**Background**
Before a road is marked, a crew sets out the lines by hand with tape, string and spray can, often beside traffic. Road contractors and surveyors want a battery-driven robot that reads the drawing, finds its place by satellite and sprays dots and lines on the road as guides for the marking crew.

**Goals**
- Spray single dots and unbroken lines at up to 5 km/h, on either side of its path. Small steering corrections must not throw the mark sideways.
- Work 6 hours on a charge.
- Climb, and stand on, a 20 degree slope. Cross 20 mm edges at full speed.
- Stop by itself for an obstacle ahead, and also if it touches one. Restart only after a deliberate reset.
- Let the user set the spray height by hand over at least 50 mm, and change a can without tools.

**Constraints**
- Carries one survey receiver: 5/8-11 UNC pole thread, 176 mm across, 112 mm high, 0.75 kg. It needs an open view of the sky.
- Carries four marking-paint aerosols, 65 mm in diameter, with bodies up to 170 mm high. They have tilt valves and spray upside down.
- At most 1,050 mm long, 750 mm wide and 800 mm high with the receiver on, to fit a van.
- At most 23.4 kg with receiver and cans, as it is lifted by hand.
- Works outdoors in rain, road spray, paint mist and sun, in air of up to 40 °C.
- About 40 a year. This is a premium product: reliability counts for more than price.
- The maker is a small machine builder with a metal workshop. The volume pays for no hardened moulds or press tools.

---

**What the road asks**

The pieces add up to an estimated 26.8 kg with receiver and cans, so I size for that and not for the 23.4 kg wanted. On 20 degrees the robot is pulled back by 26.8 × 9.81 × sin 20° = 90 N. The other hard case is the 20 mm edge. A 220 mm wheel meets it 35 degrees from the vertical. I allow 1,100 N there, about fourteen times the front wheel's resting load; a test must confirm it.

**Three wheels, with the paint on the axle line**

Four rigid wheels would leave one in the air on an uneven road, and would scrub in turns. Two driven wheels and a castor always stand firm and can turn on the spot.

A spray tip at the nose, 500 mm ahead of the axle, would move 9 mm sideways for each degree of heading error. I put the tips in line with the drive axle, 290 mm left and right of the centre, where a small turn moves them only along the track. The receiver stands over the axle's middle. A can in the centre has no room: the two gearmotors end 5 mm apart.

The castor's tyre is 220 mm high. Under the box it would lift the whole floor, which now lies 98 mm up at the front and 82 mm under the motors. So the box ends behind it, and the castor hangs under a nose. It sweeps a radius of 156 mm, and the box's front wall is 170 mm from the swivel.

**Torque at the drive wheels**

With 250 mm wheels, the slope needs 90 × 0.125 / 2 = 5.6 N m a wheel. A 100 W motor gives 0.32 N m at 3,000 rpm. Through 25:1 at 80 % that is 6.4 N m and 120 rpm, or 5.7 km/h. A 20:1 gear would give only 5.1 N m, and 30:1 only 4.7 km/h.

A wheel straight on the gear shaft would send every shock into the gearhead. Instead, a stub axle runs in two 6202 bearings in a turned housing, and the tyre's middle plane passes through the outer one. A jaw coupling, rated at 12.5 N m against the drive's peak of 12, takes up misalignment.

Housing, adapter, hub and rim are turned from 6061 bar, since 80 wheels a year don't pay for casting tools. The cellular tyre can't puncture. It is bonded to a knurled seat, where 12 N m are 0.007 MPa.

The battery stands 300 mm ahead of the axle and brings the centre of mass 151 mm ahead, at a height of 189. The castor then lifts at 263 × 151/189 × 0.125/2 = 13.1 N m a wheel, or 12.3 up the slope: too near the peak of 12, so the driver's torque limit must come down.

**The castor and its nose**

The edge's 1,100 N put 132 N m on the stem's shoulder. In the 24.4 mm undercut that is 92 MPa, or about 200 with the notch, and the 303 stainless yields at 240. Two 6005 bearings stand 52 mm apart; the lower one takes 3.2 kN of its 5.8.

A 2.5 mm channel along the nose spreads this load to the bumper and the box's front wall. The side walls run forward as horns to carry the bumper.

**Opening a tilt valve upside down**

A solenoid beside the tip would sit in the mist, 30 mm above the road. Mine stands upright behind the can, with its flange 98 mm up, and presses an acetal rocker. Its 4 mm stroke on a 40 mm arm moves the finger, 45 mm below the pivot, by 4.5 mm; 1 mm of that closes the gap to the tip. I estimate 17 N for valve, spring and friction. The solenoid gives 25 N hot and may stay on for a whole line.

The can stands in a 69 mm wide sheet channel and is held by a hook-and-loop strap. One star knob frees the holder, which slides 60 mm between the ends of a slot.

**Box, hood and guards**

The box is laser-cut and bent 5052 sheet, welded and powder-coated: 1.5 mm pan, 2 mm sides, and a screwed 2.5 mm deck. A metal hood would screen the modem's built-in antenna, so the hood is vacuum-formed ASA, which needs only a cheap tool. Its screws pass sleeves in slots that leave 1.5 mm each way along the robot for growth in the sun. A rise of 40 to 50 K uses that up over the 842 mm between its end screws; a dark hood can get hotter, so the slots must be longer.

The guards are 304 tube, 12 × 2 and 8 × 1 mm, and carry the spray holders. They also serve for lifting: 180 N on one rail is estimated at 90 MPa in the rail and 105 in its stay; 304 yields at 205.

The mast is a 25 × 2 mm tube on a bridge across the deck. A 100 N push at the receiver's top, 369 mm above the socket, is 37 N m, or 48 MPa in the tube, of 276. Its thinner foot stud has still to be worked out.

**Power, stopping and leads**

A bought 24 V, 20 Ah pack holds 480 Wh. Two ultrasonic sensors see 1.3 m ahead, and a rubber safety edge on the nose backs them up. Stop button, radio stop and edge all open one safety relay. So does an obstacle that the sensors see as the robot drives ahead: the board then cuts the radio's supply, and the radio's stop contacts fall open. The relay drops two contactors and the brakes' supply, so the brakes close, and it needs the reset button to close again.

The brakes give at least 0.3 × 25 = 7.5 N m a wheel. On the level that is more than the tyres can hold: at a friction of 0.6 they skid, and the robot stops in about 0.37 m, plus reaction time.

Solenoid leads leave through split glands, with slack for the holder's travel. Leads to the hood lie in loops, so that it can be laid beside the robot still plugged in.

**Building and servicing it**

The box is welded first and its flanges are drilled afterwards in a jig. Gearmotors go in from above, bearing units and wheels from outside. Floor electronics, deck, castor, bridge and electronics tray follow. Each spray holder is hung on its guard at the bench. Battery, hood, mast and cans come last.

Charging and fuse changes are done at the rear wall. Changing the pack means taking off the mast, the camera, 16 hood screws and the battery strap. I accept that for a closed hood.

**Check against the brief**

- Speed: met at 24 V. At 24 V the robot does 5.7 km/h, but at 21 V it would do only about 4.9. The controller therefore ends work at 21.5 V, at 5.7 × 21.5/24 = 5.1 km/h. With tyre squash and voltage drop that isn't shown; work may have to end sooner. Both the speed and the running time are to be tested down to there.
- Dots and lines on either side: met in layout. The tips lie on the axle line, so steering corrections don't throw the mark sideways: met. Spray quality is to be tested; below the shield, 25 mm of the jet are open to the wind at the lowest setting and 85 at the highest.
- Running time: 480 / 70 W = 6.9 h. Met if the 70 W mean load holds and the pack gives 6 × 70 = 420 Wh before it falls to 21.5 V; both are to be tested, and may ask for a bigger pack.
- Slope: met in torque, 6.4 N m against 5.6, which leaves 0.8 for rolling resistance, still to be measured, and the brakes hold. Grip is missed with the nose downhill: there the drive wheels carry only about 138 N and need a friction of 0.65 just to hold, more than the 0.6 assumed above. With the nose uphill 0.44 is enough, so the manual has the robot stand, and come down, that way round. A spring-applied castor brake must hold it nose downhill too: three braked wheels need only tan 20° = 0.36. The brake's torque, its place in the fork and its lead past the swivel have to be worked out. Backing down, the drive brakes' 2 × 7.5 / 0.125 = 120 N leave only 30 to slow it, which takes about 1.1 m from full speed. The controller therefore holds it to 1 km/h there, or 0.28 m/s, from which it stops in 0.28² × 26.8 / (2 × 30) = 0.035 m once the brakes grip. Until then it rolls freely and gains 90 / 26.8 = 3.4 m/s in each second: a delay of 0.1 s would bring it to 0.62 m/s, and the stop to about 0.21 m in all. The brakes' delay is to be tested. The robot also needs sensors and a soft bumper at the rear, like the one asked for in front; where the sensors sit depends on that bumper.
- 20 mm edges: the shields clear them by 5 mm at rest. Tyre squash and pitching, not yet worked out, may force a higher lowest setting. The shock load is to be tested.
- Obstacles: the sensors' 1.3 m cover the 0.37 m stop on the level and 0.5 s of reaction; to be tested. Whether their beams span the full width is to be worked out; if not, more sensors are needed. Stopping on touch is missed in part: the safety edge covers 326 of the 650 mm width, from 214 mm above the road, so it doesn't feel low things or those ahead of the spray holders. It gives only 19 mm, so what it meets is still pushed while the robot brakes. A soft bumper that opens the relay when touched must span the full width, as low as a slope's foot allows; how deep it must be to hurt nobody at full speed has to be worked out and tested. The model that follows has no castor brake, soft bumpers, rear sensors, longer hood slots or lighter drive parts yet; they hold up its release.
- Reset after a stop: met for stop button, radio and safety edge. If the ultrasonic sensors only halted the motors, the reset would rest on software, so their stop opens the relay too, through the radio's stop contacts. That the board does this every time is to be tested.
- Spray height: met, 60 mm of travel against 50. Can change without tools: met.
- Receiver, mounted higher than every other part: met. Four cans, in two holders and two racks: met; the one drawn short adds 0.14 kg at full size.
- Size: met as drawn, 915 × 650 × 714 mm of 1,050 × 750 × 800, or 923 long with the castor turned forward. The bumpers at front and rear may add 1,050 − 923 = 127 mm between them; whether that is deep enough is open.
- Mass: missed, an estimated 26.8 kg against 23.4. The two drives with their wheels are 6.9 kg of it. Sheet and tube are already thin, and their strength rests on hand sums until a loaded prototype is tested. 3.4 kg must come off, plus whatever the changes above add, first by lighter tyres, rims and gearmotors, still to be found. Until then two people lift it, one at each rail.
- Rain, mist and 40 °C: the switches, sockets, sensors and solenoids that face the weather are sealed types; to be tested. How hot box, pack and cans get in the sun has to be worked out; the cans, limited to 50 °C, may need shade.
- 40 a year without hard tooling: met. Price: not costed. Reliability: open until the castor stem's fatigue is worked out and a prototype has passed a long trial.

design.py (build123d, millimetres) builds the pieces and their assembly, and ends with product, the parts list, where each made piece names the folder of its shop programs. Its other words: bodies: what moves as one, the first standing still; joins: how the copies of a body hold; joints: a tree, each at 0 in the pose drawn; holds_by: the pair that keeps a setting, or hand, or load; stops: copies that meet at the end of a range; followers: pushed along until they touch; rolls: how it runs on the floor; springs: their two ends; cables: drawn only; order: each copy with the way it comes from, and how far; show: about six seconds of the product at work; along: threaded on before the wire is fixed; carries: the load of its use; yearly: how many are made in a year; spec: the ratings, loads, sizes and flows of such a product; drives: what moves each axis; tools: tool points with their payload. Part 1 of 4:

FILE: design.py
"""Three-wheeled road pre-marking robot. x across, y to the rear, z up; the origin is on the road under the drive axle."""
import math
from functools import cache

from build123d import *


LEFT, RIGHT = SIDES = (-1, 1)
CLEAR = {3: 3.4, 4: 4.5, 5: 5.5, 6: 6.6, 8: 8.4}  # clearance holes
PITCH = {3: 0.5, 4: 0.7, 5: 0.8, 6: 1, 8: 1.25}
PRESS_NUT = {4: (5.4, 7.9, 2), 5: (6.4, 8.7, 2), 6: (8.75, 11, 4)}  # hole, body, height
THIN, THIN_R = 2, 2  # sheet and its inner bend radius
THICK, THICK_R = 2.5, 3
LEAD_IN = 0.5
EDGE_BREAK = 0.3  # on the cut edges of deck, sides and bumper; the smaller sheet pieces are tumbled; all are drawn square
PANEL_HOLE, M12_HOLE, M16_HOLE, M18_HOLE = 22.5, 12.2, 16.2, 18.3  # IEC 60947-5-1 buttons; vents; glands; sensors
PANEL_SEAL_T, PANEL_GAP = 1, 0.8  # their sealing washers: free, squeezed

# Lower box and deck
BOX_X = 163
BOX_FRONT, BOX_REAR = -375, 208
FRONT_FLOOR, SUMP_FLOOR = 98, 82
PAN_T, SIDE_T = 1.5, 2
SUMP_Y, SUMP_ANGLE = -60, 30  # the floor steps down under the motors
DECK_TOP = 254
BOX_TOP = DECK_TOP - THICK
BOX_IN = BOX_X - SIDE_T
LIP, RELIEF = 30, 2  # flanges under the deck
HORN_Y, HORN_KNEE, HORN_ROOT, HORN_TIP, HORN_TOE = -662, -590, 52, 24, 20  # the sides run on under the nose to the bumper
BUMPER_LIP = 46  # its flange lies under the deck's front edge, which is flush with its face
BUMPER_LOW, BUMPER_ARCH = 150, (110, 70, 210)  # the arch clears the castor: half width below and above, height
EDGE_Z, EDGE_H, EDGE_PROUD, EDGE_WALL = 230, 32, 30, 2.5  # the rubber safety edge across the bumper, which touches first
EDGE_RAIL, EDGE_STUD_XS, EDGE_STUD_L = (26, 6), (-120, 0, 120), 10  # its rail: high, thick; M4 studs
EDGE_LEAD, EDGE_BOSS = (70, -598), (10, 8)  # where its lead passes the deck; its cable boss: across, long
HATCH_W, HATCH_R, DECK_BAND = 244, 8, 57  # a band of the deck stays under the mast's bridge
HATCHES = [(HATCH_W, BOX_FRONT + LIP, -255), (210, -300, -DECK_BAND), (HATCH_W, -226, -144),
           (180, DECK_BAND, 172), (HATCH_W, 76, 104)]  # width, from y, to y; the battery passes the first
DECK_WINDOW_X, DECK_WINDOW = 78, (72, 54)  # in that band, between the bridge's feet
FRONT_ROW, NOSE_ROW = BOX_FRONT + 16, HORN_Y + BUMPER_LIP - 10  # the nuts in the flanges of front wall and bumper
DECK_SCREWS = [(s * 100, FRONT_ROW) for s in SIDES]
SONAR_X, SONAR_Z = 127, 181
SONAR_LEADS = [(s * 92, -575) for s in SIDES]  # through the deck
SENSOR_LEADS = [*SONAR_LEADS, EDGE_LEAD]
PANEL_Z = 212  # rear wall
RESET_X, USB_X, CHARGE_X, CHARGE_FUSE_X, FUSE_X, SWITCH_X = PANEL_XS = range(-125, 126, 50)
GLAND_Y, GLAND_Z = 150, 222

# Hood
HOOD_WALL, HOOD_EDGE_R, HOOD_FLANGE, HOOD_DRAFT = 2.1, 6, 14, 6  # the wall is what forming leaves of a 3 mm sheet
SEAL_T, SEAL_GAP, SEAL_W = 3, 2, 16  # foam gasket: free, squeezed, wide
HOOD_Z = DECK_TOP + SEAL_GAP
HOOD_SCREW_AT, HOOD_SLOT, HOOD_GROWTH = 7, 7, 2  # slots round the sleeves let the hood grow in the sun
SLEEVE_D, SLEEVE_H, SLEEVE_FLANGE = 6, SEAL_GAP + HOOD_WALL, (12, 1)  # they take the screws' load; only the gasket presses the hood
HOOD_H, SKIRT_H = 98, 13
HOOD_X, HOOD_FRONT_X, HOOD_FRONT = 133, 82, HORN_Y + 18
HOOD_CORNER_Y, HOOD_TAIL_Y, HOOD_REAR_X, HOOD_REAR = -530, 100, 90, 184
FRONT_LEAN, CORNER_LEAN = 34, 19  # facets, from the upright
SHOULDER_X, SHOULDER_H, SHOULDER_SLOPE, SHOULDER_FALL = 127, 57, 30, 1.3  # the shoulder line at the axle; it falls to the rear
ROOF_END, PANEL_SLOPE = 70, 26
HOOD_SCREWS = [(s * (HOOD_X + HOOD_SCREW_AT), y) for s in SIDES for y in range(-520, 81, 120)]
HOOD_SCREWS_REAR = [(s * 55, HOOD_REAR + HOOD_SCREW_AT) for s in SIDES]
HOOD_SCREWS_FRONT = [(s * 55, HOOD_FRONT - HOOD_SCREW_AT) for s in SIDES]
ALL_HOOD_SCREWS = HOOD_SCREWS + HOOD_SCREWS_REAR + HOOD_SCREWS_FRONT
LAMP_H, LAMP_W, LAMP_DEEP, LAMP_SCREW_X = 29, 100, 24, 42
LENS_W, LENS_DEEP = 66, 17
STOP_X, STOP_Y = -30, 107
STOP_PAD_D, STOP_PAD_T = 64, 3  # spreads a blow on the stop button
VENT_X, VENT_Y = 100, -120
WHIP_AT, WHIP_H = (21, 60), 188  # outside the circle that the stub antenna sweeps when the receiver is screwed on
MAST_LEAD_AT, CAMERA_LEAD_AT, GROMMET_HOLE = (12, -27), (-100, -175), 16  # the plugs pass the bare hole; the grommets are slit
MAST_LEAD_D, CAMERA_LEAD_D, SONAR_LEAD_D, GROMMET_GRIP, GROMMET_LIP = 5, 4, 4, 0.6, 21

# Drives
AXLE_Z, TRACK = 125, 394
TYRE_W, RIM_D, BEAD_D, RIM_OUT = 60, 180, 165, 38
BEARING_BORE, BEARING_D, BEARING_W = 15, 35, 11  # 6202
SEAT_D, SLIP_D, SEAT_BORE = 15.01, 14.98, 34.98  # m5 under the bearings, f7 under hub and spacer and on the castor's axle, N7 round the bearings
HOUSING_X = BOX_X  # the flange bears metal to metal on the side wall
FLANGE_D, FLANGE_T, FLANGE_PCD = 78, 5, 66
SPIGOT_D, SPIGOT_PLAY, SPIGOT_L = 50, 0.04, 7
HOUSING_D, HOUSING_L, THROAT_D, SHOULDER_AT = 46, 51, 30, 8
COUPLING_ROOM, COUPLING_ROOM_END = 33, 6
STACK = [SHOULDER_AT + k * BEARING_W for k in range(5)]  # bearing, spacer, bearing, spacer, hub
CLIP_D, CLIP_T, CLIP_GROOVE = 37, 1.5, 1.6  # DIN 472 35
LIP_SEAL_W = 7  # DIN 3760 20 x 35 x 7
COLLAR_D, COLLAR_T, SPACER_BORE = 20, 3, 15.1
ADAPTER_D, ADAPTER_L, ADAPTER_FLANGE, ADAPTER_FLOOR = 56, 33.5, 10, 5
ADAPTER_PILOT, ADAPTER_PILOT_L, WALL_HOLE = 54, SIDE_T - 0.3, 54.3  # it centres the gearmotor in the side wall
ADAPTER_SCREWS, HEAD_HOLE = [(0, s * FLANGE_PCD / 2) for s in SIDES], 7.5  # M4: they hold the gearmotor, and their heads clock the housing
GEAR_X = BOX_IN - ADAPTER_L
GEAR_D, GEAR_L, GEAR_PILOT, GEAR_PCD = 52, 62, 26, 40
MOTOR_D, MOTOR_L, BRAKE_L, ENCODER_L = 60, 34, 17, 12
SHAFT_D, SHAFT_PLAY, SHAFT_L = 12, 0.02, 16
COUPLING_D, COUPLING_HUB, SPIDER_W, SPIDER_D, SET_SCREW_AT, SET_SCREW_L = 30, 11, 13, 11, 5, 8  # jaw coupling size 14
AXLE_TAIL = SHOULDER_AT - COLLAR_T - COUPLING_HUB
COUPLING_X = HOUSING_X + AXLE_TAIL - SPIDER_W / 2
KEY_HOLE, KEY_HOLE_AT = 6, COUPLING_X - SPIDER_W / 2 - COUPLING_HUB + SET_SCREW_AT - BOX_IN  # a hex key reaches the set screw through the adapter
KEY_L, SMALL_KEY, HUB_KEY = 14, (4, 2.5, 1.8), (5, 3, 2.3)  # DIN 6885: width, depth in shaft, depth in hub
GEAR_KEY_AT, GEAR_KEY_L, TAIL_KEY_AT, TAIL_KEY_L = 9.5, 12, -2.5, 10  # the tail's seat runs out at the axle's end
HUB_D, HUB_FLANGE, HUB_PILOT, HUB_L, HUB_PCD, HUB_SCREWS = 58, 10, 32, 18, 46, 5
HUB_KEY_AT = STACK[4] + HUB_L / 2
NIP = 0.5  # shafts end short, so that their end screws clamp the stack
END_THREAD, END_DRILL = 18, 22
END_WASHER_D, END_WASHER_T = 25, 4  # stiff enough to bridge the bore at an M6 screw's 7 kN
WEB_T, BARREL_T, RIM_LIP_D, RIM_LIP_W = 2.5, 2, 171, 4
# The tyre is stretched on over the lip and bonded to the knurled seat: 12 N m are 0.007 MPa in the bond.
TYRE_STRETCH, KNURL_DEEP = 5, 0.3  # 2.8 of the stretch are left in the widest and warmest bore
WEB_AT = HOUSING_X + STACK[4] + HUB_FLANGE - TRACK / 2
BEAD_INSET = 9

# Castor
SWIVEL_Y, TRAIL = -545, 45
CASTOR_Z, CASTOR_W = 110, 65
CASTOR_RIM_D, CASTOR_BEAD_D = 124, 110
FORK_X, FORK_END_R = 50, 15
FORK_T, FORK_NECK, CROWN_W, CROWN_T = 5, 16, 60, 8
SWIVEL_Z = DECK_TOP + THICK  # the flange bears metal to metal on the doubler
# A 20 mm edge at full speed is 1100 N on the wheel: 3.2 kN on the lower bearing, which bears 5.8, and 132 N m at the stem's shoulder.
# That is 92 MPa in the undercut, and 200 with its notch; the steel yields at 240.
SWIVEL_BORE, SWIVEL_D, SWIVEL_W, SWIVEL_SPAN, SWIVEL_LOW = 25, 47, 12, 52, -2  # two 6005, that far apart
SWIVEL_HIGH = SWIVEL_LOW + SWIVEL_SPAN + SWIVEL_W
STEM_D, STEM_COLLAR, SWIVEL_SEAT, SWIVEL_TUBE_BORE = 25.01, 30, 46.98, 25.1  # m5 and N7
UNDERCUT_R, UNDERCUT_DEEP, UNDERCUT_W, UNDERCUT_RAMP, COLLAR_R = 0.8, 0.3, 2.5, 15, 1  # DIN 509 E at the ground seat's shoulder; the collar's root
SWIVEL_BODY, SWIVEL_HOLE, SWIVEL_WASHER_T = 55, 55.4, 5
SWIVEL_FLANGE_D, SWIVEL_FLANGE_T, SWIVEL_PCD, SWIVEL_THROAT, SWIVEL_SHOULDER = 88, 6, 74, 42, 4
SWIVEL_CLIP_D, SWIVEL_CLIP_T, SWIVEL_GROOVE = 49.5, 1.75, 1.85  # DIN 472 47
STEM_NECK, STEM_FLANGE_D, STEM_FLANGE_T, STEM_PCD, STEM_PILOT, STEM_PILOT_L = 10, 48, 8, 38, 16, 4
CROWN_Z = SWIVEL_Z - STEM_NECK - STEM_FLANGE_T
NAVE_X = FORK_X - FORK_T - BEARING_W
DOUBLER_W, DOUBLER_H, DOUBLER_END_H, DOUBLER_PAST, DOUBLER_FULL = 104, 32, 14, 9, 60
DOUBLER_SCREWS, NOSE_ROW_SCREWS, FRONT_ROW_SCREWS = [[(s * 30, y) for y in rows for s in SIDES]
                                                     for rows in ((SWIVEL_Y - 55, SWIVEL_Y + 55), (NOSE_ROW,), (FRONT_ROW,))]

# Guards and racks
RAIL_D, STAY_D, TUBE_R = 12, 8, 24
RAIL_WALL, STAY_WALL = 2, 1  # the robot is lifted by its rails: 180 N on one are 90 MPa in it, and 105 in its stay
FOOT_T, RAIL_FOOT_T, FOOT_W, FOOT_L, FOOT_HOLES = 3, 6, 20, 56, (10, 26)
FOOT_FLOAT = 3  # the feet are slotted by what a welded guard strays
FOOT_X, FOOT_FRONT, FOOT_REAR = 149, -620, 206
RAIL_X, RAIL_Z, HANDLE_Z, HANDLE_Y = 247, 262, 314, FOOT_REAR - 44
FOOT_TOP, WELD_GAP = DECK_TOP + RAIL_FOOT_T, 0.2
RAIL_PATH = [(FOOT_X, FOOT_FRONT + 36, FOOT_TOP + RAIL_D / 2 + WELD_GAP), (RAIL_X, -190, RAIL_Z), (RAIL_X, 45, RAIL_Z),
             (FOOT_X, HANDLE_Y, HANDLE_Z), (FOOT_X, HANDLE_Y, FOOT_TOP)]
CARRIER_X = RAIL_X + RAIL_D / 2
STAY_IN, STAY_OUT, STAY_HIGH, STAY_LOW = BOX_X + FOOT_T + STAY_D / 2, CARRIER_X - STAY_D / 2, 140, 110
STAY_FEET, STAY_FOOT_W, STAY_FOOT_H, STAY_SCREW_Z = (-285, 190), 22, 52, 17
STAY_PATH = [(STAY_IN, STAY_FEET[0] - 15, STAY_HIGH), (STAY_IN, STAY_FEET[0] + 22, STAY_HIGH), (STAY_OUT, -150, STAY_LOW),
             (STAY_OUT, 128, STAY_LOW), (STAY_IN, STAY_FEET[1] - 22, STAY_HIGH), (STAY_IN, STAY_FEET[1] + 15, STAY_HIGH)]
RACK_Y, RACK_Z, RACK_W, RACK_H, SHELF_W, SHELF_L = -185, 140, 96, 58, 50, 66
RACK_SCREWS = [(s * 20, 24) for s in SIDES]
HOOP_D, HOOP_H, HOOP_BORE = 6, 46, 67
SPARE_X = BOX_X + THIN + HOOP_BORE / 2

# Spray holders
CAN_D, CAN_H, SHORT_CAN_H = 65, 170, 130
DOME_D, DOME_H, VALVE_D, VALVE_H = 54, 17, 32, 4
CAP_H, SHORT_CAP_H, SHORT_CAP_D = 48, 32, 58
TIP_D, TIP_L, TIP_STEM = 11, 13, 7
SHIELD_X = CARRIER_X + FOOT_T
SHIELD_DEEP, SHIELD_LOW, SHIELD_HIGH, SHIELD_EDGE_LOW, SHIELD_EDGE_HIGH = 54, 25, 277, 37, 251
SHIELD_Y = CAN_D / 2 + 2 * THIN
CAN_AT = THIN + CAN_D / 2
LEDGE_Z, LEDGE_BORE = 68, DOME_D + 0.6  # the bore takes the rocker's thrust
VALVE_Z = LEDGE_Z - DOME_H - 1
STRAP_Z, STRAP_W, STRAP_STRETCH, STRAP_STUD_AT = 195, 13, 0.3, 12
LIFT, GUIDE_AT, CLAMP_AT = 60, (-22, 130), (74, 198)  # travel; y and z of the guide, and of the clamp behind the shield
GUIDE_D, GUIDE_NECK, GUIDE_FLANGE, SLOT_PLAY, BOLT_SQUARE = 8, FOOT_T + 0.2, (16, 2.5), 0.3, 6.4  # the clamp's bolt is a DIN 603 M6
LUG_T, LUG_H, LUG_END = 5, 44, 16
CARRIER_LOW, CARRIER_HIGH, CARRIER_BAR, CARRIER_WAIST = 102, 270, 12, 186
KNOB_D, KNOB_H = 32, 20
STROKE, TIP_GAP = 4, 1
PIVOT_Y, PIVOT_Z, ROCKER_ARM, FINGER_Z, FINGER_R = 47, 76, 40, 31, 2  # the finger meets the tip at its lower end
ROCKER_T, ROCKER_BOSS_R, ROCKER_LEG = 10, 7, (43, 55)
PIVOT_D, PIVOT_L, PIVOT_HOLE, PIVOT_SPACER_L = 4, 40, 4.1, 10
PIVOT_FLOAT, PIN_FLOAT = 1.5, 1  # end play of rocker and pin in the bent and coated bracket
NOTCH_W, NOTCH_TOP = ROCKER_T + 2, 47
SPRING_Z, SPRING_FLOOR, SPRING_POCKET = 56, 48, 6.5
SPRING_D, SPRING_WIRE, SPRING_COILS, SPRING_FREE, SPRING_L = 6, 0.5, 6, 16, SPRING_FLOOR - SHIELD_Y
SOLENOID_Y, BRACKET_X = PIVOT_Y + ROCKER_ARM, ROCKER_T / 2 + PIVOT_SPACER_L + PIVOT_FLOAT / 2 + THIN
BRACKET_TOP, BRACKET_LOW, BRACKET_END, BRACKET_END_H = 98, 68, 122, 14
SOLENOID_D, SOLENOID_L, SOLENOID_SCREWS, BOOT_D, BOOT_L, CORE_D = 40, 52, [(0, s * 26) for s in SIDES], 14, 10, 16
DOME_NUT_H = 8  # the domed cap is set to the rocker and locked by a nut

# Mast and receiver
MAST_D, MAST_WALL, MAST_TOP, MAST_HOLE = 25, 2, 602, 30
POLE_THREAD, POLE_PITCH = 15.875, 2.309  # 5/8-11 UNC, the survey pole thread
STUD_L, STUD_COLLAR, STUD_SPIGOT, STUD_RELIEF_D, STUD_RELIEF_W, BOND_GAP = 18, 3, 22, 12.6, 4, 0.1
STUD_BORE, STUD_BORE_L = 16, 18  # the spigot is hollow
BRIDGE_X, BRIDGE_Y, BRIDGE_H, BRIDGE_FOOT = 122, 35, 46, 20
BRIDGE_WINDOW_X, BRIDGE_WINDOW = 76, (64, 40)
BRIDGE_HOLE, BRIDGE_HOLE_PITCH, BRIDGE_HOLES = 22, 32, 7  # they lighten its walls
BRIDGE_SCREWS = [(s * x, y) for s in SIDES for x in (40, 112) for y in (-47, 47)]
SOCKET_D, SOCKET_H, SOCKET_BORE, SOCKET_DEEP, SOCKET_FLANGE_D, SOCKET_PCD = 33, 45, 25.2, 22, 58, 46
SOCKET_Z = DECK_TOP + BRIDGE_H
MAST_FOOT = SOCKET_Z + SOCKET_H - SOCKET_DEEP
MAST_L = MAST_TOP - MAST_FOOT - 2 * STUD_COLLAR
RECEIVER_BOSS, RECEIVER_H, RADOME_D, RADOME_H = 12, 91, 162, 21
RECEIVER_SIDE = [(116, RECEIVER_BOSS), (128, 18), (146, 54), (176, 68), (176, 74), (164, RECEIVER_H)]  # diameter, height
STUB_X, STUB_L, RECEIVER_PLUG_X, RECEIVER_PORT = 49, 73, -44, (38, 26)

# Camera
CAMERA_Y, CAMERA_Z, CAMERA_SIZE = -305, 308, (32, 52, 30)
POST_W, POST_T, POST_LOW, POST_BULGE = 36, 10, 222, 15
POST_WAIST = CAMERA_Z - CAMERA_SIZE[2] / 2 - 0.5  # the shoulder under the camera keeps it level
POST_SCREWS = [(s * 9, 232) for s in SIDES]

# Battery and electronics, all
FRONT_BAY, REAR_BAY = FRONT_FLOOR + PAN_T, SUMP_FLOOR + PAN_T
# The pack stands at the box's front end: that puts the centre of mass 151 ahead of the axle, at a height of 189.
BATTERY, BATTERY_Y, BATTERY_Z, BATTERY_PLAY = (180, 80, 140), -300, FRONT_BAY + PAN_T, 1
BATTERY_NOTCH, BATTERY_POLES = (52, 26, 42), (15, 5, -5, -15)  # its socket lies in a notch, and faces the rear; plus, charge plus, charge minus, minus
PAD, PAD_X, PAD_T, PAD_GAP = (36, 50), 66, 12, 8  # two foam pads under the strap: free, squeezed; their 130 to 220 N keep the pack down at 5 g
TRAY_X, TRAY_H, HOLD_DOWN_Y = 118, 28, (BATTERY[1] + BATTERY_PLAY) / 2 + THIN
HOLD_DOWN_W, HOLD_DOWN_LIP = 56, (140, 26)  # its lips: long, deep
HOLD_DOWN_WINDOW = (32, 100)  # in each leg
BATTERY_STUDS = [(s * 108, y) for s in SIDES for y in (-16, 16)]
MOUNT_D, MOUNT_H, MOUNT_THREAD = 15, 12, 5
SHELF_SIZE, SHELF_Y, SHELF_WINDOW = (248, 140), -185, (60, 40)
MOUNTS = [(s * 116, SHELF_Y + y) for s in SIDES for y in (-55, 55)]
SHELF_Z = DECK_TOP + MOUNT_H
SHELF_TOP = SHELF_Z + THIN
EAR, EAR_T, PLUG, PLUG_H = 13, 2, 9, 8
# Bought units: middle of the base, case, the axis that its two ears lie on, and the plugs on its top
CONTACTOR = (38, 52, 38), "y", [(x, y) for x in (-10, 10) for y in (-16, 16)]
CONVERTER_PLUGS = "y", [(-14, -12), (14, 12)]  # out, in
UNITS = {
    "Motor driver": ((0, -170, FRONT_BAY), (76, 130, 30), "y", [*[(x, 55) for x in range(-30, 31, 12)], (28, -54), (28, -30), (14, 20), (0, -5)]),
    "Contactor": ((112, -130, FRONT_BAY), *CONTACTOR),
    "Second contactor": ((112, -210, FRONT_BAY), *CONTACTOR),
    "Precharge resistor": ((0, -47, REAR_BAY), (50, 20, 16), "x", [(-16, 0)]),
    "Safety relay": ((66, -150, FRONT_BAY), (45, 90, 55), "y", [(x, y) for x in (-12, 12) for y in range(36, -37, -18)][:-1]),
    # Its base lies on the shaded floor, which is its heat sink: 12 W raise it about 8 K over the box.
    "Computer": ((-100, -170, FRONT_BAY), (96, 112, 26), "y", [(-16, 46), (-36, 46), (40, -36), (4, 0), (24, 0), (40, 0)]),
    "Distribution block": ((100, 100, REAR_BAY), (30, 112, 26), "y", [(0, y) for y in range(48, -49, -16)]),
    "Converter 24 V": ((40, 80, REAR_BAY), (60, 44, 24), *CONVERTER_PLUGS),
    "Converter 5 V": ((-25, 80, REAR_BAY), (50, 44, 22), *CONVERTER_PLUGS),
    "Converter 12 V": ((-85, 80, REAR_BAY), (50, 44, 22), *CONVERTER_PLUGS),
    "Inertial unit": ((0, 0, DECK_TOP), (40, 44, 12), "x", [(0, -14)]),
    "Modem": ((-55, SHELF_Y - 35, SHELF_TOP), (72, 56, 22), "x", [(-6, -16), (24, -16)]),
    "Radio": ((-55, SHELF_Y + 32, SHELF_TOP), (72, 56, 22), "x", [(28, -12), (-20, 16), (16, 16)]),
}
BOARD, BOARD_AT, BOARD_HOLE, STANDOFF_H, STANDOFF_D = (100, 110, 1.6), (57, SHELF_Y), 3.2, 10, 4.2
BOARD_SCREWS = [(s * 45, y) for s in SIDES for y in (-50, 50)]
BOARD_Z = SHELF_Z + STANDOFF_H
BOARD_PLUGS = {"left sonar": (-41, 39), "left spray": (-29, 39), "driver": (-16, 39), "inertial": (0, 39), "supply": (15, 39),
               "right spray": (28, 39), "right sonar": (41, 39), "computer": (-26, -46), "radio": (0, -46), "lamp": (-41, -36)}

BASE = (Align.CENTER, Align.CENTER, Align.MIN)
HANG = (Align.CENTER, Align.CENTER, Align.MAX)


def folded(corners, t, r):
    """Section of a bent sheet: one face runs through the corners, and the metal lies to its left."""
    points = [Vector(*c) for c in corners]
    ways = [(b - a).normalized() for a, b in zip(points, points[1:])]
    lefts = [Vector(-w.Y, w.X) for w in [ways[0], *ways, ways[-1]]]
    others = [p + (a + b) * (t / (1 + a.dot(b))) for p, a, b in zip(points, lefts, lefts[1:])]
    with BuildSketch() as section:
        Polygon(*points, *others[::-1], align=None)
        for k in range(1, len(points) - 1):
            outside = ways[k - 1].cross(ways[k]).Z > 0
            for corner, radius in ((points[k], r + t * outside), (others[k], r + t * (not outside))):
                fillet(section.vertices().sort_by_distance(corner)[0], radius)
    return section.sketch


def half_section(corners):
    """Half section of a round piece about z, from corners (diameter, z) or (diameter, z, chamfer)."""
    with BuildSketch() as section:
        Polygon(*[(c[0] / 2, c[1]) for c in corners], align=None)
        for d, z, size in (c for c in corners if len(c) == 3):
            chamfer(section.vertices().sort_by_distance((d / 2, z, 0))[0], size)
    return Plane.XZ * section.sketch


def tapped(d, z, way, thread, drill):
    """Half section of a blind tapped hole on the axis, from z along way, with the drill's point."""
    core = d - PITCH[d] if d != 8 else 6.8
    point = core / 2 / math.tan(math.radians(59))
    return half_section([(0, z), (d, z), (d, z + way * thread), (core, z + way * thread), (core, z + way * drill), (0, z + way * (drill + point))])


def bolt_circle(pcd, count=4, start=45):
    return [(pcd / 2 * math.cos(a), pcd / 2 * math.sin(a)) for a in (math.radians(start + 360 * k / count) for k in range(count))]


def shifted(points, x, y):
    return [(u + x, v + y) for u, v in points]


def circles(*groups):
    """A sketch of holes, from groups (diameter, centres)."""
    with BuildSketch() as holes:
        for d, centres in groups:
            with Locations(*centres):
                Circle(d / 2)
    return holes.sketch


def ears(name):
    """The two fixing holes of a bought unit, about its middle."""
    _, (w, l, _), axis, _ = UNITS[name]
    return [(s * (w + EAR) / 2, 0) if axis == "x" else (0, s * (l + EAR) / 2) for s in SIDES]


def unit_studs(level):
    """The studs of all units that stand at that height."""
    return [p for name, ((x, y, z), *_) in UNITS.items() if z == level for p in shifted(ears(name), x, y)]


# ---------------------------------------------------------------- Lower box

# The flanges' holes are drilled once the box is welded, in a jig that has the deck's pattern.
FOOT_SCREWS = [(FOOT_X, y) for hole in FOOT_HOLES for y in (FOOT_FRONT + hole, FOOT_REAR - hole)]
PAN_FLANGE_HOLES = (PRESS_NUT[5][0], DECK_SCREWS + FRONT_ROW_SCREWS), (PRESS_NUT[4][0], HOOD_SCREWS_REAR)
SIDE_FLANGE_HOLES = (PRESS_NUT[4][0], [(x, y) for x, y in HOOD_SCREWS if x > 0]), (PRESS_NUT[5][0], FOOT_SCREWS)
BUMPER_FLANGE_HOLES = (PRESS_NUT[5][0], NOSE_ROW_SCREWS), (PRESS_NUT[4][0], HOOD_SCREWS_FRONT)
NOTCH_X, NOTCH_Z = BOX_X - LIP - RELIEF, BOX_TOP - SIDE_T - THICK_R  # where a cross wall gives way to the sides' flanges


def make_pan():
    """Front wall, floor and rear wall in one strip."""
    ramp = SUMP_Y - (FRONT_FLOOR - SUMP_FLOOR) / math.tan(math.radians(SUMP_ANGLE))
    corners = [(BOX_FRONT + LIP, BOX_TOP), (BOX_FRONT, BOX_TOP), (BOX_FRONT, FRONT_FLOOR), (ramp, FRONT_FLOOR), (SUMP_Y, SUMP_FLOOR),
               (BOX_REAR, SUMP_FLOOR), (BOX_REAR, BOX_TOP), (BOX_REAR - LIP, BOX_TOP)]
    ear_z = BOX_TOP - SIDE_T - 0.2
    with BuildPart() as pan:
        extrude(Plane.YZ * folded(corners, PAN_T, THIN_R), BOX_IN, both=True)
        with Locations(*[(s * (NOTCH_X + LIP), 0, NOTCH_Z) for s in SIDES]):
            Box(2 * LIP, -3 * BOX_FRONT, LIP, align=BASE, mode=Mode.SUBTRACT)
        for y in (BOX_FRONT + PAN_T, BOX_REAR):  # ears close the corners under the sides' flanges
            with BuildSketch(Plane.XZ.offset(-y)):
                Polygon((NOTCH_X + RELIEF, NOTCH_Z), (BOX_IN, NOTCH_Z), (BOX_IN - THICK_R, ear_z), (NOTCH_X + RELIEF, ear_z), align=None)
                mirror(about=Plane.YZ)
            extrude(amount=PAN_T, dir=(0, -1, 0))
        extrude(circles((4, unit_studs(FRONT_BAY) + unit_studs(REAR_BAY)), (5, shifted(BATTERY_STUDS, 0, BATTERY_Y))), AXLE_Z, mode=Mode.SUBTRACT)
        extrude(Plane.XY.offset(BOX_TOP) * circles(*PAN_FLANGE_HOLES), -PAN_T, mode=Mode.SUBTRACT)
        extrude(Plane.XZ.offset(-BOX_REAR) * circles((PANEL_HOLE, [(x, PANEL_Z) for x in PANEL_XS])), PAN_T, mode=Mode.SUBTRACT)
    return pan.part


def make_bumper():
    """It joins the horns under the nose, and holds the safety edge and the obstacle sensors clear of all that the castor sweeps."""
    foot, top, height = BUMPER_ARCH
    with BuildPart() as bumper:
        extrude(Plane.YZ * folded([(HORN_Y + BUMPER_LIP, BOX_TOP), (HORN_Y, BOX_TOP), (HORN_Y, BUMPER_LOW)], THIN, THIN_R), BOX_IN, both=True)
        with Locations(*[(s * (NOTCH_X + LIP), HORN_Y, NOTCH_Z) for s in SIDES]):
            Box(2 * LIP, 3 * BUMPER_LIP, LIP, align=BASE, mode=Mode.SUBTRACT)
        with BuildSketch(Plane.XZ.offset(-HORN_Y)) as arch:
            Polygon((-foot, BUMPER_LOW), (foot, BUMPER_LOW), (top, height), (-top, height), align=None)
            fillet(arch.vertices().group_by(Axis.Y)[-1], 20)
            add(circles((M18_HOLE, [(s * SONAR_X, SONAR_Z) for s in SIDES]), (CLEAR[4], [(x, EDGE_Z) for x in EDGE_STUD_XS]),
                        (EDGE_BOSS[0] + 1, [(EDGE_LEAD[0], EDGE_Z)])))
        extrude(amount=-THIN, mode=Mode.SUBTRACT)
        extrude(Plane.XY.offset(BOX_TOP) * circles(*BUMPER_FLANGE_HOLES), -THIN, mode=Mode.SUBTRACT)
    return bumper.part


def make_edge_rail():
    """The safety edge's backing, with its studs and cable boss; z = 0 lies on the bumper, and z points forward."""
    with BuildPart() as rail:
        Box(2 * BOX_IN, *EDGE_RAIL, align=BASE)
        extrude(circles((4, [(x, 0) for x in EDGE_STUD_XS])), -EDGE_STUD_L)
        extrude(circles((EDGE_BOSS[0], [(EDGE_LEAD[0], 0)])), -EDGE_BOSS[1])
    return rail.part


def edge_section(inset, floor):
    """The safety edge's D section, that far under its skin and from that floor."""
    r = EDGE_H / 2 - inset
    with BuildSketch(Plane.YZ) as section:
        with BuildLine():
            side = Polyline((-r, EDGE_PROUD - EDGE_H / 2), (-r, floor), (r, floor), (r, EDGE_PROUD - EDGE_H / 2))
            ThreePointArc(side @ 0, (0, EDGE_PROUD - inset), side @ 1)
        make_face()
    return section.sketch


def make_safety_edge():
    """A hollow rubber profile with closed ends, which grips its rail; the contacts inside open in its first 5 mm, and it gives 19."""
    with BuildPart() as edge:
        extrude(edge_section(0, 0), BOX_X, both=True)
        extrude(edge_section(EDGE_WALL, EDGE_RAIL[1] + EDGE_WALL), BOX_X - EDGE_WALL, both=True, mode=Mode.SUBTRACT)
        Box(2 * BOX_IN, *EDGE_RAIL, align=BASE, mode=Mode.SUBTRACT)
    return edge.part


STAY_SCREWS = [(y, STAY_HIGH + s * STAY_SCREW_Z) for y in STAY_FEET for s in SIDES]


def side_nuts(side):
    return STAY_SCREWS + shifted(RACK_SCREWS, RACK_Y, RACK_Z) + (shifted(POST_SCREWS, CAMERA_Y, 0) if side == LEFT else [])


def make_side(side):
    """A side wall with its flange and the horn that carries the nose."""
    ramp = SUMP_Y - (FRONT_FLOOR - SUMP_FLOOR) / math.tan(math.radians(SUMP_ANGLE))
    with BuildPart() as plate:
        section = folded([(BOX_X, SUMP_FLOOR), (BOX_X, BOX_TOP), (BOX_X - LIP, BOX_TOP)], SIDE_T, THICK_R)
        extrude(Plane.XZ.offset(-BOX_REAR) * section, BOX_REAR - HORN_Y)
        with BuildSketch(Plane.YZ) as waste:
            Polygon((HORN_Y, SUMP_FLOOR), (SUMP_Y, SUMP_FLOOR), (ramp, FRONT_FLOOR), (BOX_FRONT, FRONT_FLOOR),
                    (BOX_FRONT, BOX_TOP - HORN_ROOT), (HORN_KNEE, BOX_TOP - HORN_TIP), (HORN_Y + HORN_TOE, BUMPER_LOW), (HORN_Y, BUMPER_LOW), align=None)
            for corner in ((BOX_FRONT, BOX_TOP - HORN_ROOT, 0), (HORN_KNEE, BOX_TOP - HORN_TIP, 0)):
                fillet(waste.vertices().sort_by_distance(corner)[0], 12)
        extrude(amount=BOX_X, mode=Mode.SUBTRACT)
        wall_holes = circles((WALL_HOLE, [(0, AXLE_Z)]), (CLEAR[6], shifted(bolt_circle(FLANGE_PCD), 0, AXLE_Z)),
                             (CLEAR[4], [(y, AXLE_Z) for _, y in ADAPTER_SCREWS]), (M16_HOLE, [(GLAND_Y, GLAND_Z)]), (PRESS_NUT[5][0], side_nuts(side)))
        extrude(Plane.YZ * wall_holes, BOX_X, mode=Mode.SUBTRACT)
        extrude(Plane.XY.offset(BOX_TOP) * circles(*SIDE_FLANGE_HOLES), -SIDE_T, mode=Mode.SUBTRACT)
        if side == LEFT:
            mirror(about=Plane.YZ, mode=Mode.REPLACE)
    return plate.part


def make_left_side():
    return make_side(LEFT)


def make_right_side():
    return make_side(RIGHT)


def make_deck():
    with BuildPart() as deck:
        with BuildSketch():
            with Locations((0, (HORN_Y + BOX_REAR) / 2)):
                RectangleRounded(2 * BOX_X, BOX_REAR - HORN_Y, 5)
        extrude(amount=THICK)
        with BuildSketch() as hatches:
            for width, front, rear in HATCHES:
                with Locations((0, (front + rear) / 2)):
                    Rectangle(width, rear - front)
            with GridLocations(2 * DECK_WINDOW_X, 0, 2, 1):
                Rectangle(*DECK_WINDOW)
            fillet(hatches.vertices(), HATCH_R)
        extrude(amount=THICK, mode=Mode.SUBTRACT)
        holes = circles((SWIVEL_HOLE, [(0, SWIVEL_Y)]), (PRESS_NUT[6][0], shifted(bolt_circle(SWIVEL_PCD), 0, SWIVEL_Y)),
                        (PRESS_NUT[5][0], DOUBLER_SCREWS + BRIDGE_SCREWS), (PRESS_NUT[4][0], MOUNTS),
                        (CLEAR[5], DECK_SCREWS + FRONT_ROW_SCREWS + NOSE_ROW_SCREWS + [(s * x, y) for s in SIDES for x, y in FOOT_SCREWS]),
                        (CLEAR[4], ALL_HOOD_SCREWS), (4, unit_studs(DECK_TOP)), (GROMMET_HOLE, SENSOR_LEADS))
        extrude(holes, THICK, mode=Mode.SUBTRACT)
    return deck.part


def make_doubler():
    """A channel along the nose: it leads the castor's load and its pitching moment into the bumper and the box's front wall."""
    half, front, rear = DOUBLER_W / 2, NOSE_ROW - DOUBLER_PAST, FRONT_ROW + DOUBLER_PAST
    with BuildPart() as doubler:
        section = folded([(-half, DOUBLER_H), (-half, 0), (half, 0), (half, DOUBLER_H)], THICK, THICK_R)
        extrude(Plane.XZ.offset(-rear) * section, rear - front, dir=(0, -1, 0))
        with BuildSketch(Plane.YZ):
            Polygon((front, 0), (rear, 0), (rear, DOUBLER_END_H), (SWIVEL_Y + DOUBLER_FULL, DOUBLER_H), (SWIVEL_Y - DOUBLER_FULL, DOUBLER_H),
                    (front, DOUBLER_END_H), align=None)
        extrude(amount=half, both=True, mode=Mode.INTERSECT)
        holes = circles((SWIVEL_HOLE, [(0, SWIVEL_Y)]), (CLEAR[6], shifted(bolt_circle(SWIVEL_PCD), 0, SWIVEL_Y)),
                        (CLEAR[5], DOUBLER_SCREWS + NOSE_ROW_SCREWS + FRONT_ROW_SCREWS))
        extrude(holes, THICK, mode=Mode.SUBTRACT)
    return doubler.part


# ---------------------------------------------------------------- Hood

HOOD_PLAN = [(HOOD_FRONT_X, HOOD_FRONT), (HOOD_X, HOOD_CORNER_Y), (HOOD_X, HOOD_TAIL_Y), (HOOD_REAR_X, HOOD_REAR)]


def facet(a, b, height, lean):
    """The plane through the line a to b at that height, leaning inward; it faces to the right of the line."""
    along = (Vector(*b) - Vector(*a)).normalized()
    out = Vector(along.Y, -along.X) * math.cos(math.radians(lean)) + Vector(0, 0, math.sin(math.radians(lean)))
    return Plane((*a, height), x_dir=along, z_dir=out)


def shoulder(side):
    slopes = (side * math.tan(math.radians(SHOULDER_SLOPE)), math.tan(math.radians(SHOULDER_FALL)), 1)
    return Plane((side * SHOULDER_X, 0, SHOULDER_H), z_dir=slopes)


def on_facet(plane, x, y):
    """The spot of a facet that lies over x, y."""
    n, o = plane.z_dir, plane.origin
    return Plane((x, y, o.Z - (n.X * (x - o.X) + n.Y * (y - o.Y)) / n.Z), x_dir=plane.x_dir, z_dir=n)


ROOF = Plane.XY.offset(HOOD_H)
FRONT_FACET = facet((0, HOOD_FRONT + 1), (1, HOOD_FRONT + 1), SKIRT_H, FRONT_LEAN)
REAR_PANEL = facet((1, ROOF_END), (0, ROOF_END), HOOD_H, 90 - PANEL_SLOPE)
LAMP_Y = FRONT_FACET.origin.Y + (LAMP_H - SKIRT_H) * math.tan(math.radians(FRONT_LEAN))
LAMP_SPOT, STOP_SPOT, WHIP_SPOT = on_facet(FRONT_FACET, 0, LAMP_Y), on_facet(REAR_PANEL, STOP_X, STOP_Y), on_facet(ROOF, *WHIP_AT)
LAMP_SCREW_SPOTS = [on_facet(FRONT_FACET, s * LAMP_SCREW_X, LAMP_Y) for s in SIDES]
VENT_SPOTS = [on_facet(shoulder(s), s * VENT_X, VENT_Y) for s in SIDES]
GROMMET_SPOTS = [on_facet(ROOF, *MAST_LEAD_AT), on_facet(shoulder(LEFT), *CAMERA_LEAD_AT)]
HOOD_HOLES = [(MAST_HOLE, [ROOF]), (PANEL_HOLE, [STOP_SPOT]), (M12_HOLE, [*VENT_SPOTS, LAMP_SPOT]),
              (GROMMET_HOLE, GROMMET_SPOTS), (CLEAR[8], [WHIP_SPOT]), (CLEAR[4], LAMP_SCREW_SPOTS)]


@cache
def hood_body(inset):
    """The faceted solid, that far under the hood's skin, with its edges rounded; it runs on below the flange."""
    front, corner, tail, rear = HOOD_PLAN
    planes = [ROOF, FRONT_FACET, REAR_PANEL, facet((0, HOOD_FRONT), front, 0, HOOD_DRAFT), facet(rear, (0, HOOD_REAR), 0, HOOD_DRAFT)]
    crease = [(x - 1, y) for x, y in (front, corner)]
    for p in (facet(front, corner, 0, HOOD_DRAFT), facet(*crease, SKIRT_H, CORNER_LEAN), facet(corner, tail, 0, HOOD_DRAFT),
              facet(tail, rear, 0, HOOD_DRAFT), shoulder(RIGHT)):
        planes += [p, Plane((-p.origin.X, p.origin.Y, p.origin.Z), z_dir=(-p.z_dir.X, p.z_dir.Y, p.z_dir.Z))]
    with BuildPart() as body:
        with Locations((0, 0, -2 * HOOD_EDGE_R)):
            Box(4 * HOOD_X, -3 * HOOD_FRONT, 2 * HOOD_H, align=BASE)
        for plane in planes:
            split(bisect_by=plane.offset(-HOOD_EDGE_R), keep=Keep.BOTTOM)
        offset(amount=HOOD_EDGE_R - inset, kind=Kind.ARC)
    return body.part


def hood_outline(beyond):
    with BuildSketch() as outline:
        Polygon(*HOOD_PLAN, *[(-x, y) for x, y in HOOD_PLAN[::-1]], align=None)
        offset(amount=beyond)
    return outline.sketch


def make_hood():
    with BuildPart() as hood:
        add(hood_body(0))
        split(bisect_by=Plane.XY, keep=Keep.TOP)
        extrude(hood_outline(HOOD_FLANGE), HOOD_WALL)
        add(hood_body(HOOD_WALL), mode=Mode.SUBTRACT)
        with BuildSketch():
            with Locations(*ALL_HOOD_SCREWS):
                SlotCenterToCenter(HOOD_GROWTH, HOOD_SLOT, rotation=90)
        extrude(amount=HOOD_WALL, mode=Mode.SUBTRACT)
        for d, spots in HOOD_HOLES:
            with Locations(*[spot.location for spot in spots]):
                Cylinder(d / 2, 3 * HOOD_WALL, mode=Mode.SUBTRACT)
    return hood.part


def make_hood_gasket():
    with BuildPart() as gasket:
        extrude(hood_outline(HOOD_FLANGE), SEAL_T)
        extrude(hood_outline(HOOD_FLANGE - SEAL_W), SEAL_T, mode=Mode.SUBTRACT)
        extrude(circles((SLEEVE_D, ALL_HOOD_SCREWS)), SEAL_T, mode=Mode.SUBTRACT)  # round the sleeves that set its squeeze
    return gasket.part


def make_hood_sleeve():
    (flange, t), bore = SLEEVE_FLANGE, 4.3
    return revolved((bore, 0), (SLEEVE_D, 0), (SLEEVE_D, SLEEVE_H), (flange, SLEEVE_H), (flange, SLEEVE_H + t), (bore, SLEEVE_H + t))


def make_stop_doubler():
    with BuildPart() as doubler:
        Cylinder(STOP_PAD_D / 2, STOP_PAD_T, align=BASE)
        Hole(PANEL_HOLE / 2)
    return doubler.part


def make_lamp():
    with BuildPart() as lamp:
        with BuildSketch():
            RectangleRounded(LAMP_W, LAMP_DEEP, 9)
        extrude(amount=6)
        fillet(lamp.edges().group_by(Axis.Z)[-1], 2)
        Cylinder(12 / 2, 7, align=HANG)  # cable boss
        extrude(circles((CLEAR[4], [(s * LAMP_SCREW_X, 0) for s in SIDES])), 6, mode=Mode.SUBTRACT)
    return lamp.part


def make_lamp_lens():
    with BuildPart() as lens:
        with BuildSketch():
            RectangleRounded(LENS_W, LENS_DEEP, 6)
        extrude(amount=4)
        fillet(lens.edges().group_by(Axis.Z)[-1], 2.5)
    return lens.part


def revolved(*corners):
    """A plain round piece from the corners of its half section."""
    with BuildPart() as piece:
        revolve(half_section(corners), Axis.Z)
    return piece.part


def make_ring(bore, d, width):
    return revolved((bore, 0), (d, 0), (d, width), (bore, width))


def make_stop_switch():
    return revolved((0, -40), (20, -40, 1), (20, -12), (22, -12), (22, 0), (29, 0), (29, 8, 2), (18, 8), (18, 16), (0, 16))


def make_stop_button():
    with BuildPart() as button:
        Cylinder(15, 12, align=BASE)
        fillet(button.edges().sort_by(Axis.Z)[-1], 6)
    return button.part


def make_vent():
    return revolved((0, -9), (12, -9), (12, 0), (16, 0), (16, 5, 2), (0, 5))


def make_cable_tie(d):
    """Drawn tight on a lead behind its grommet, it takes the pull off the plug."""
    with BuildPart() as tie:
        with BuildSketch():
            Circle(d / 2 + 1.2)
            Rectangle(d / 2 + 6, 5, align=(Align.MIN, Align.CENTER))
            Circle(d / 2, mode=Mode.SUBTRACT)
        extrude(amount=3.6)
    return tie.part


def make_grommet(d, hole, lip, wall=HOOD_WALL):
    """Those on leads are slit along one side and opened round the lead; the slit is drawn shut"""
    bore = d - GROMMET_GRIP
    return revolved((bore, -wall - 2), (hole - 1, -wall - 2), (hole + 1.6, -wall), (hole, -wall), (hole, 0), (lip, 0), (lip, 2, 1), (bore, 2))


def make_whip():
    return revolved((0, -11), (8, -11), (8, 0), (14, 0), (14, 4, 1), (11, 4), (11, 70), (6, 100), (5, WHIP_H, 1), (0, WHIP_H))


# ---------------------------------------------------------------- Drives

def make_housing():
    spigot, groove = SPIGOT_D - SPIGOT_PLAY, STACK[3]
    with BuildPart() as housing:
        revolve(half_section([(COUPLING_ROOM, -SPIGOT_L, LEAD_IN), (spigot, -SPIGOT_L, LEAD_IN), (spigot, 0), (FLANGE_D, 0), (FLANGE_D, FLANGE_T, LEAD_IN),
                              (HOUSING_D, FLANGE_T), (HOUSING_D, HOUSING_L, LEAD_IN), (SEAT_BORE, HOUSING_L, 2 * LEAD_IN),
                              (SEAT_BORE, groove + CLIP_GROOVE), (CLIP_D, groove + CLIP_GROOVE), (CLIP_D, groove), (SEAT_BORE, groove),
                              (SEAT_BORE, SHOULDER_AT), (THROAT_D, SHOULDER_AT), (THROAT_D, COUPLING_ROOM_END), (COUPLING_ROOM, COUPLING_ROOM_END)]), Axis.Z)
        extrude(circles((CLEAR[6], bolt_circle(FLANGE_PCD)), (HEAD_HOLE, ADAPTER_SCREWS)), FLANGE_T, mode=Mode.SUBTRACT)
    return housing.part


def make_adapter():
    floor = ADAPTER_FLOOR - ADAPTER_L
    with BuildPart() as adapter:
        revolve(half_section([(GEAR_PILOT, -ADAPTER_L, LEAD_IN), (ADAPTER_D, -ADAPTER_L, LEAD_IN), (ADAPTER_D, -ADAPTER_FLANGE),
                              (FLANGE_D, -ADAPTER_FLANGE), (FLANGE_D, 0, LEAD_IN), (ADAPTER_PILOT, 0), (ADAPTER_PILOT, ADAPTER_PILOT_L, LEAD_IN),
                              (SPIGOT_D, ADAPTER_PILOT_L, LEAD_IN), (SPIGOT_D, floor), (GEAR_PILOT, floor)]), Axis.Z)
        extrude(circles((6, bolt_circle(FLANGE_PCD)), (4, ADAPTER_SCREWS)), -ADAPTER_FLANGE, mode=Mode.SUBTRACT)  # M6, M4
        with Locations(*bolt_circle(GEAR_PCD)):
            Hole(CLEAR[5] / 2)
        extrude(Plane.YZ * circles((KEY_HOLE, [(0, KEY_HOLE_AT)])), -ADAPTER_D, mode=Mode.SUBTRACT)
    return adapter.part


def keyseat(shaft_d, key, z, length=KEY_L):
    """The floor of a keyseat on the +x side of a shaft."""
    with BuildSketch(Plane.YZ.offset(shaft_d / 2 - key[1])) as seat:
        with Locations((0, z)):
            SlotOverall(length, key[0], rotation=90)
    return seat.sketch

def make_stub_axle():
    tail, collar, end = SHAFT_D - SHAFT_PLAY, SHOULDER_AT - COLLAR_T, STACK[4] + HUB_L - NIP
    with BuildPart() as axle:
        revolve(half_section([(0, AXLE_TAIL), (tail, AXLE_TAIL, LEAD_IN), (tail, collar), (COLLAR_D, collar), (COLLAR_D, SHOULDER_AT),
                              (SEAT_D, SHOULDER_AT), (SEAT_D, STACK[3]), (SLIP_D, STACK[3] + 1), (SLIP_D, end, LEAD_IN), (0, end)]), Axis.Z)
        revolve(tapped(6, end, -1, END_THREAD, END_DRILL), Axis.Z, mode=Mode.SUBTRACT)
        extrude(keyseat(SHAFT_D, SMALL_KEY, TAIL_KEY_AT), SMALL_KEY[0], mode=Mode.SUBTRACT)
        extrude(keyseat(BEARING_BORE, HUB_KEY, HUB_KEY_AT), HUB_KEY[0], mode=Mode.SUBTRACT)
    return axle.part


def sectors(count, start):
    """Eighths of the coupling's ring, the first about the angle start."""
    with BuildSketch() as ring:
        with PolarLocations(0, count, start):
            Polygon((0, 0), *[(COUPLING_D, s * COUPLING_D * math.tan(math.pi / 8)) for s in SIDES], align=None)
        Circle(COUPLING_D / 2, mode=Mode.INTERSECT)
        Circle(SPIDER_D / 2, mode=Mode.SUBTRACT)
    return ring.sketch


def make_coupling():
    """One hub of the jaw coupling; the origin is the spider's middle. The jaws' chamfers find the spider blind."""
    face, end = SPIDER_W / 2, SPIDER_W / 2 + COUPLING_HUB
    with BuildPart() as hub:
        extrude(Plane.XY.offset(face) * sectors(2, 45), 1 - SPIDER_W)
        chamfer(hub.edges().filter_by(GeomType.LINE).group_by(Axis.Z)[0], 1)
        revolve(half_section([(SHAFT_D, face), (COUPLING_D, face), (COUPLING_D, end, LEAD_IN), (SHAFT_D, end, LEAD_IN)]), Axis.Z)
        with Locations((0, 0, face)):
            Box(SHAFT_D / 2 + SMALL_KEY[2], SMALL_KEY[0], COUPLING_HUB, align=(Align.MIN, Align.CENTER, Align.MIN), mode=Mode.SUBTRACT)
        extrude(Plane.YZ * circles((4, [(0, end - SET_SCREW_AT)])), -COUPLING_D, mode=Mode.SUBTRACT)  # M4
    return hub.part


def make_spider():
    """It gives 0.1 across and 0.9 degrees, so that the axle's bearings and the gearhead's don't fight."""
    with BuildPart() as spider:
        extrude(sectors(4, 0), SPIDER_W / 2, both=True)
        Cylinder(SPIDER_D / 2, SPIDER_W)
    return spider.part


def make_spacer(length=BEARING_W, bore=SPACER_BORE, d=COLLAR_D):
    with BuildPart() as spacer:
        revolve(half_section([(bore, 0, LEAD_IN), (d, 0, LEAD_IN), (d, length, LEAD_IN), (bore, length, LEAD_IN)]), Axis.Z)
    return spacer.part


def make_end_washer(d=END_WASHER_D, t=END_WASHER_T):
    return revolved((CLEAR[6], 0), (d, 0), (d, t, LEAD_IN), (CLEAR[6], t))


def make_hub():
    pilot = HUB_PILOT - SPIGOT_PLAY
    with BuildPart() as hub:
        revolve(half_section([(BEARING_BORE, 0, LEAD_IN), (HUB_D, 0, LEAD_IN), (HUB_D, HUB_FLANGE, LEAD_IN), (pilot, HUB_FLANGE),
                              (pilot, HUB_L, LEAD_IN), (BEARING_BORE, HUB_L, LEAD_IN)]), Axis.Z)
        Box(BEARING_BORE / 2 + HUB_KEY[2], HUB_KEY[0], HUB_L, align=(Align.MIN, Align.CENTER, Align.MIN), mode=Mode.SUBTRACT)
        with Locations(*bolt_circle(HUB_PCD, HUB_SCREWS, 0)):
            Hole(5 / 2)  # M5
    return hub.part


def make_key(key, length=KEY_L):
    with BuildPart() as piece:
        extrude(keyseat(2 * key[1], key, 0, length), key[0])
    return piece.part


def make_tail_key():
    """It has one round end and one square."""
    with BuildPart() as piece:
        add(make_key(SMALL_KEY))
        split(bisect_by=Plane.XY.offset(KEY_L / 2 - TAIL_KEY_L))
    return piece.part


def make_gearhead():
    with BuildPart() as gearhead:
        revolve(half_section([(0, -GEAR_L), (GEAR_D, -GEAR_L), (GEAR_D, 0, 1), (GEAR_PILOT - SPIGOT_PLAY, 0), (GEAR_PILOT - SPIGOT_PLAY, 3, LEAD_IN),
                              (SHAFT_D + 0.04, 3), (SHAFT_D + 0.04, -20), (0, -20)]), Axis.Z)
        extrude(circles((5, bolt_circle(GEAR_PCD))), -10, mode=Mode.SUBTRACT)
    return gearhead.part


def make_gear_shaft():
    with BuildPart() as shaft:
        revolve(half_section([(0, -20), (SHAFT_D - SHAFT_PLAY, -20), (SHAFT_D - SHAFT_PLAY, SHAFT_L, LEAD_IN), (0, SHAFT_L)]), Axis.Z)
        extrude(keyseat(SHAFT_D, SMALL_KEY, GEAR_KEY_AT, GEAR_KEY_L), SMALL_KEY[0], mode=Mode.SUBTRACT)
    return shaft.part


def make_motor_stage(d, length):
    """Motor, brake or encoder: a drum with its plug on the +x side."""
    with BuildPart() as stage:
        Cylinder(d / 2, length)
        chamfer(stage.edges().filter_by(GeomType.CIRCLE), 1)
        Box(MOTOR_D / 2 + PLUG_H, PLUG, PLUG, align=(Align.MIN, Align.CENTER, Align.CENTER))
    return stage.part


def make_circlip(d, t):
    with BuildPart() as clip:
        with BuildSketch():
            Circle(d / 2)
            with Locations((0.6, 0)):
                Circle(d / 2 - 2.8, mode=Mode.SUBTRACT)
            with Locations(*[(d / 2 - 4.5, s * 6) for s in SIDES]):
                Circle(2.2)
                Circle(1, mode=Mode.SUBTRACT)
            Rectangle(d, 7, align=(Align.MIN, Align.CENTER), mode=Mode.SUBTRACT)
        extrude(amount=t)
    return clip.part


def make_lip_seal():
    return revolved((BEARING_D, 0, LEAD_IN), (BEARING_D, LIP_SEAL_W), (22, LIP_SEAL_W), (COLLAR_D, 3), (COLLAR_D, 2), (23, 2), (25, 5), (31, 5), (31, 0))


def make_tyre(d, width, bead_d, rim_d):
    """A ribbed tyre about z."""
    bead, half = width / 2 - BEAD_INSET, width / 2
    with BuildPart() as tyre:
        with BuildSketch(Plane.XZ) as section:
            side = [(bead_d / 2, bead), (rim_d / 2, bead), (rim_d / 2 + 8, half), (d / 2, half)]
            Polygon(*[(r, -z) for r, z in side], *side[::-1], align=None)
            fillet(section.vertices().group_by(Axis.X)[2], 8)
            fillet(section.vertices().group_by(Axis.X)[-1], 16)
            with Locations(*[(d / 2, z) for z in (-11, 0, 11)]):
                Rectangle(5, 3, mode=Mode.SUBTRACT)
        revolve(axis=Axis.Z)
    return tyre.part


def make_rim():
    """A closed alloy disc, which traps no finger; it lies outboard, so that the bearings lie in the tyre's plane."""
    bead, inside = TYRE_W / 2 - BEAD_INSET, BEAD_D - 2 * BARREL_T  # the seat's straight knurl is drawn plain
    with BuildPart() as rim:
        revolve(half_section([(HUB_PILOT, WEB_AT, LEAD_IN), (inside, WEB_AT), (inside, -bead - RIM_LIP_W, LEAD_IN), (RIM_LIP_D, -bead - RIM_LIP_W, 2),
                              (RIM_LIP_D, -bead), (BEAD_D, -bead), (BEAD_D, bead), (RIM_D, bead), (RIM_D, RIM_OUT, 1), (RIM_D - 5, RIM_OUT),
                              (RIM_D - 9, WEB_AT + WEB_T), (HUB_PILOT, WEB_AT + WEB_T)]), Axis.Z)
        with Locations(*bolt_circle(HUB_PCD, HUB_SCREWS, 0)):
            Hole(CLEAR[5] / 2)
    return rim.part


# ---------------------------------------------------------------- Castor

def make_swivel_housing():
    """Its bearings go in from below, against the shoulder that carries the nose."""
    spigot, top, groove = SWIVEL_BODY - SPIGOT_PLAY, SWIVEL_HIGH + SWIVEL_SHOULDER, SWIVEL_LOW - SWIVEL_GROOVE
    with BuildPart() as housing:
        revolve(half_section([(SWIVEL_SEAT, -SPIGOT_L, LEAD_IN), (spigot, -SPIGOT_L, LEAD_IN), (spigot, 0), (SWIVEL_FLANGE_D, 0),
                              (SWIVEL_FLANGE_D, SWIVEL_FLANGE_T, LEAD_IN), (SWIVEL_BODY, SWIVEL_FLANGE_T), (SWIVEL_BODY, top, LEAD_IN), (SWIVEL_THROAT, top),
                              (SWIVEL_THROAT, SWIVEL_HIGH), (SWIVEL_SEAT, SWIVEL_HIGH), (SWIVEL_SEAT, SWIVEL_LOW), (SWIVEL_CLIP_D, SWIVEL_LOW),
                              (SWIVEL_CLIP_D, groove), (SWIVEL_SEAT, groove)]), Axis.Z)
        with Locations(*bolt_circle(SWIVEL_PCD)):
            Hole(CLEAR[6] / 2)
    return housing.part


def make_swivel_tube():
    return make_spacer(SWIVEL_SPAN - SWIVEL_W, SWIVEL_TUBE_BORE, STEM_COLLAR)


def make_swivel_washer():
    return make_end_washer(STEM_COLLAR, SWIVEL_WASHER_T)


def make_swivel_inner_ring():
    """The corners of its bore clear the radius of the stem's undercut."""
    return revolved((SWIVEL_BORE, 0, 0.6), (32, 0), (32, SWIVEL_W), (SWIVEL_BORE, SWIVEL_W, 0.6))


def make_stem():
    under, end, pilot = -STEM_NECK - STEM_FLANGE_T, SWIVEL_HIGH - NIP, STEM_PILOT - 0.3
    floor, seat = STEM_D - 2 * UNDERCUT_DEEP, SWIVEL_LOW + UNDERCUT_W
    ramp = seat - UNDERCUT_DEEP / math.tan(math.radians(UNDERCUT_RAMP))
    with BuildPart() as stem:
        revolve(half_section([(0, under - STEM_PILOT_L), (pilot, under - STEM_PILOT_L, LEAD_IN), (pilot, under), (STEM_FLANGE_D, under, LEAD_IN),
                              (STEM_FLANGE_D, -STEM_NECK, LEAD_IN), (STEM_COLLAR, -STEM_NECK), (STEM_COLLAR, SWIVEL_LOW), (floor, SWIVEL_LOW),
                              (floor, ramp), (STEM_D, seat), (STEM_D, end, 2 * LEAD_IN), (0, end)]), Axis.Z)
        for z, radius in ((SWIVEL_LOW, UNDERCUT_R), (-STEM_NECK, COLLAR_R)):
            fillet(stem.edges().filter_by(GeomType.CIRCLE).filter_by_position(Axis.Z, z - 0.1, z + 0.1).sort_by(SortBy.RADIUS)[0], radius)
        revolve(tapped(6, end, -1, END_THREAD, END_DRILL), Axis.Z, mode=Mode.SUBTRACT)
        with Locations(*bolt_circle(STEM_PCD)):
            Hole(5 / 2)  # M5
    return stem.part


def make_fork_crown():
    with BuildPart() as crown:
        Box(2 * (FORK_X - FORK_T), CROWN_W, CROWN_T, align=BASE)
        extrude(circles((STEM_PILOT, [(0, 0)]), (CLEAR[5], bolt_circle(STEM_PCD))), CROWN_T, mode=Mode.SUBTRACT)
    return crown.part
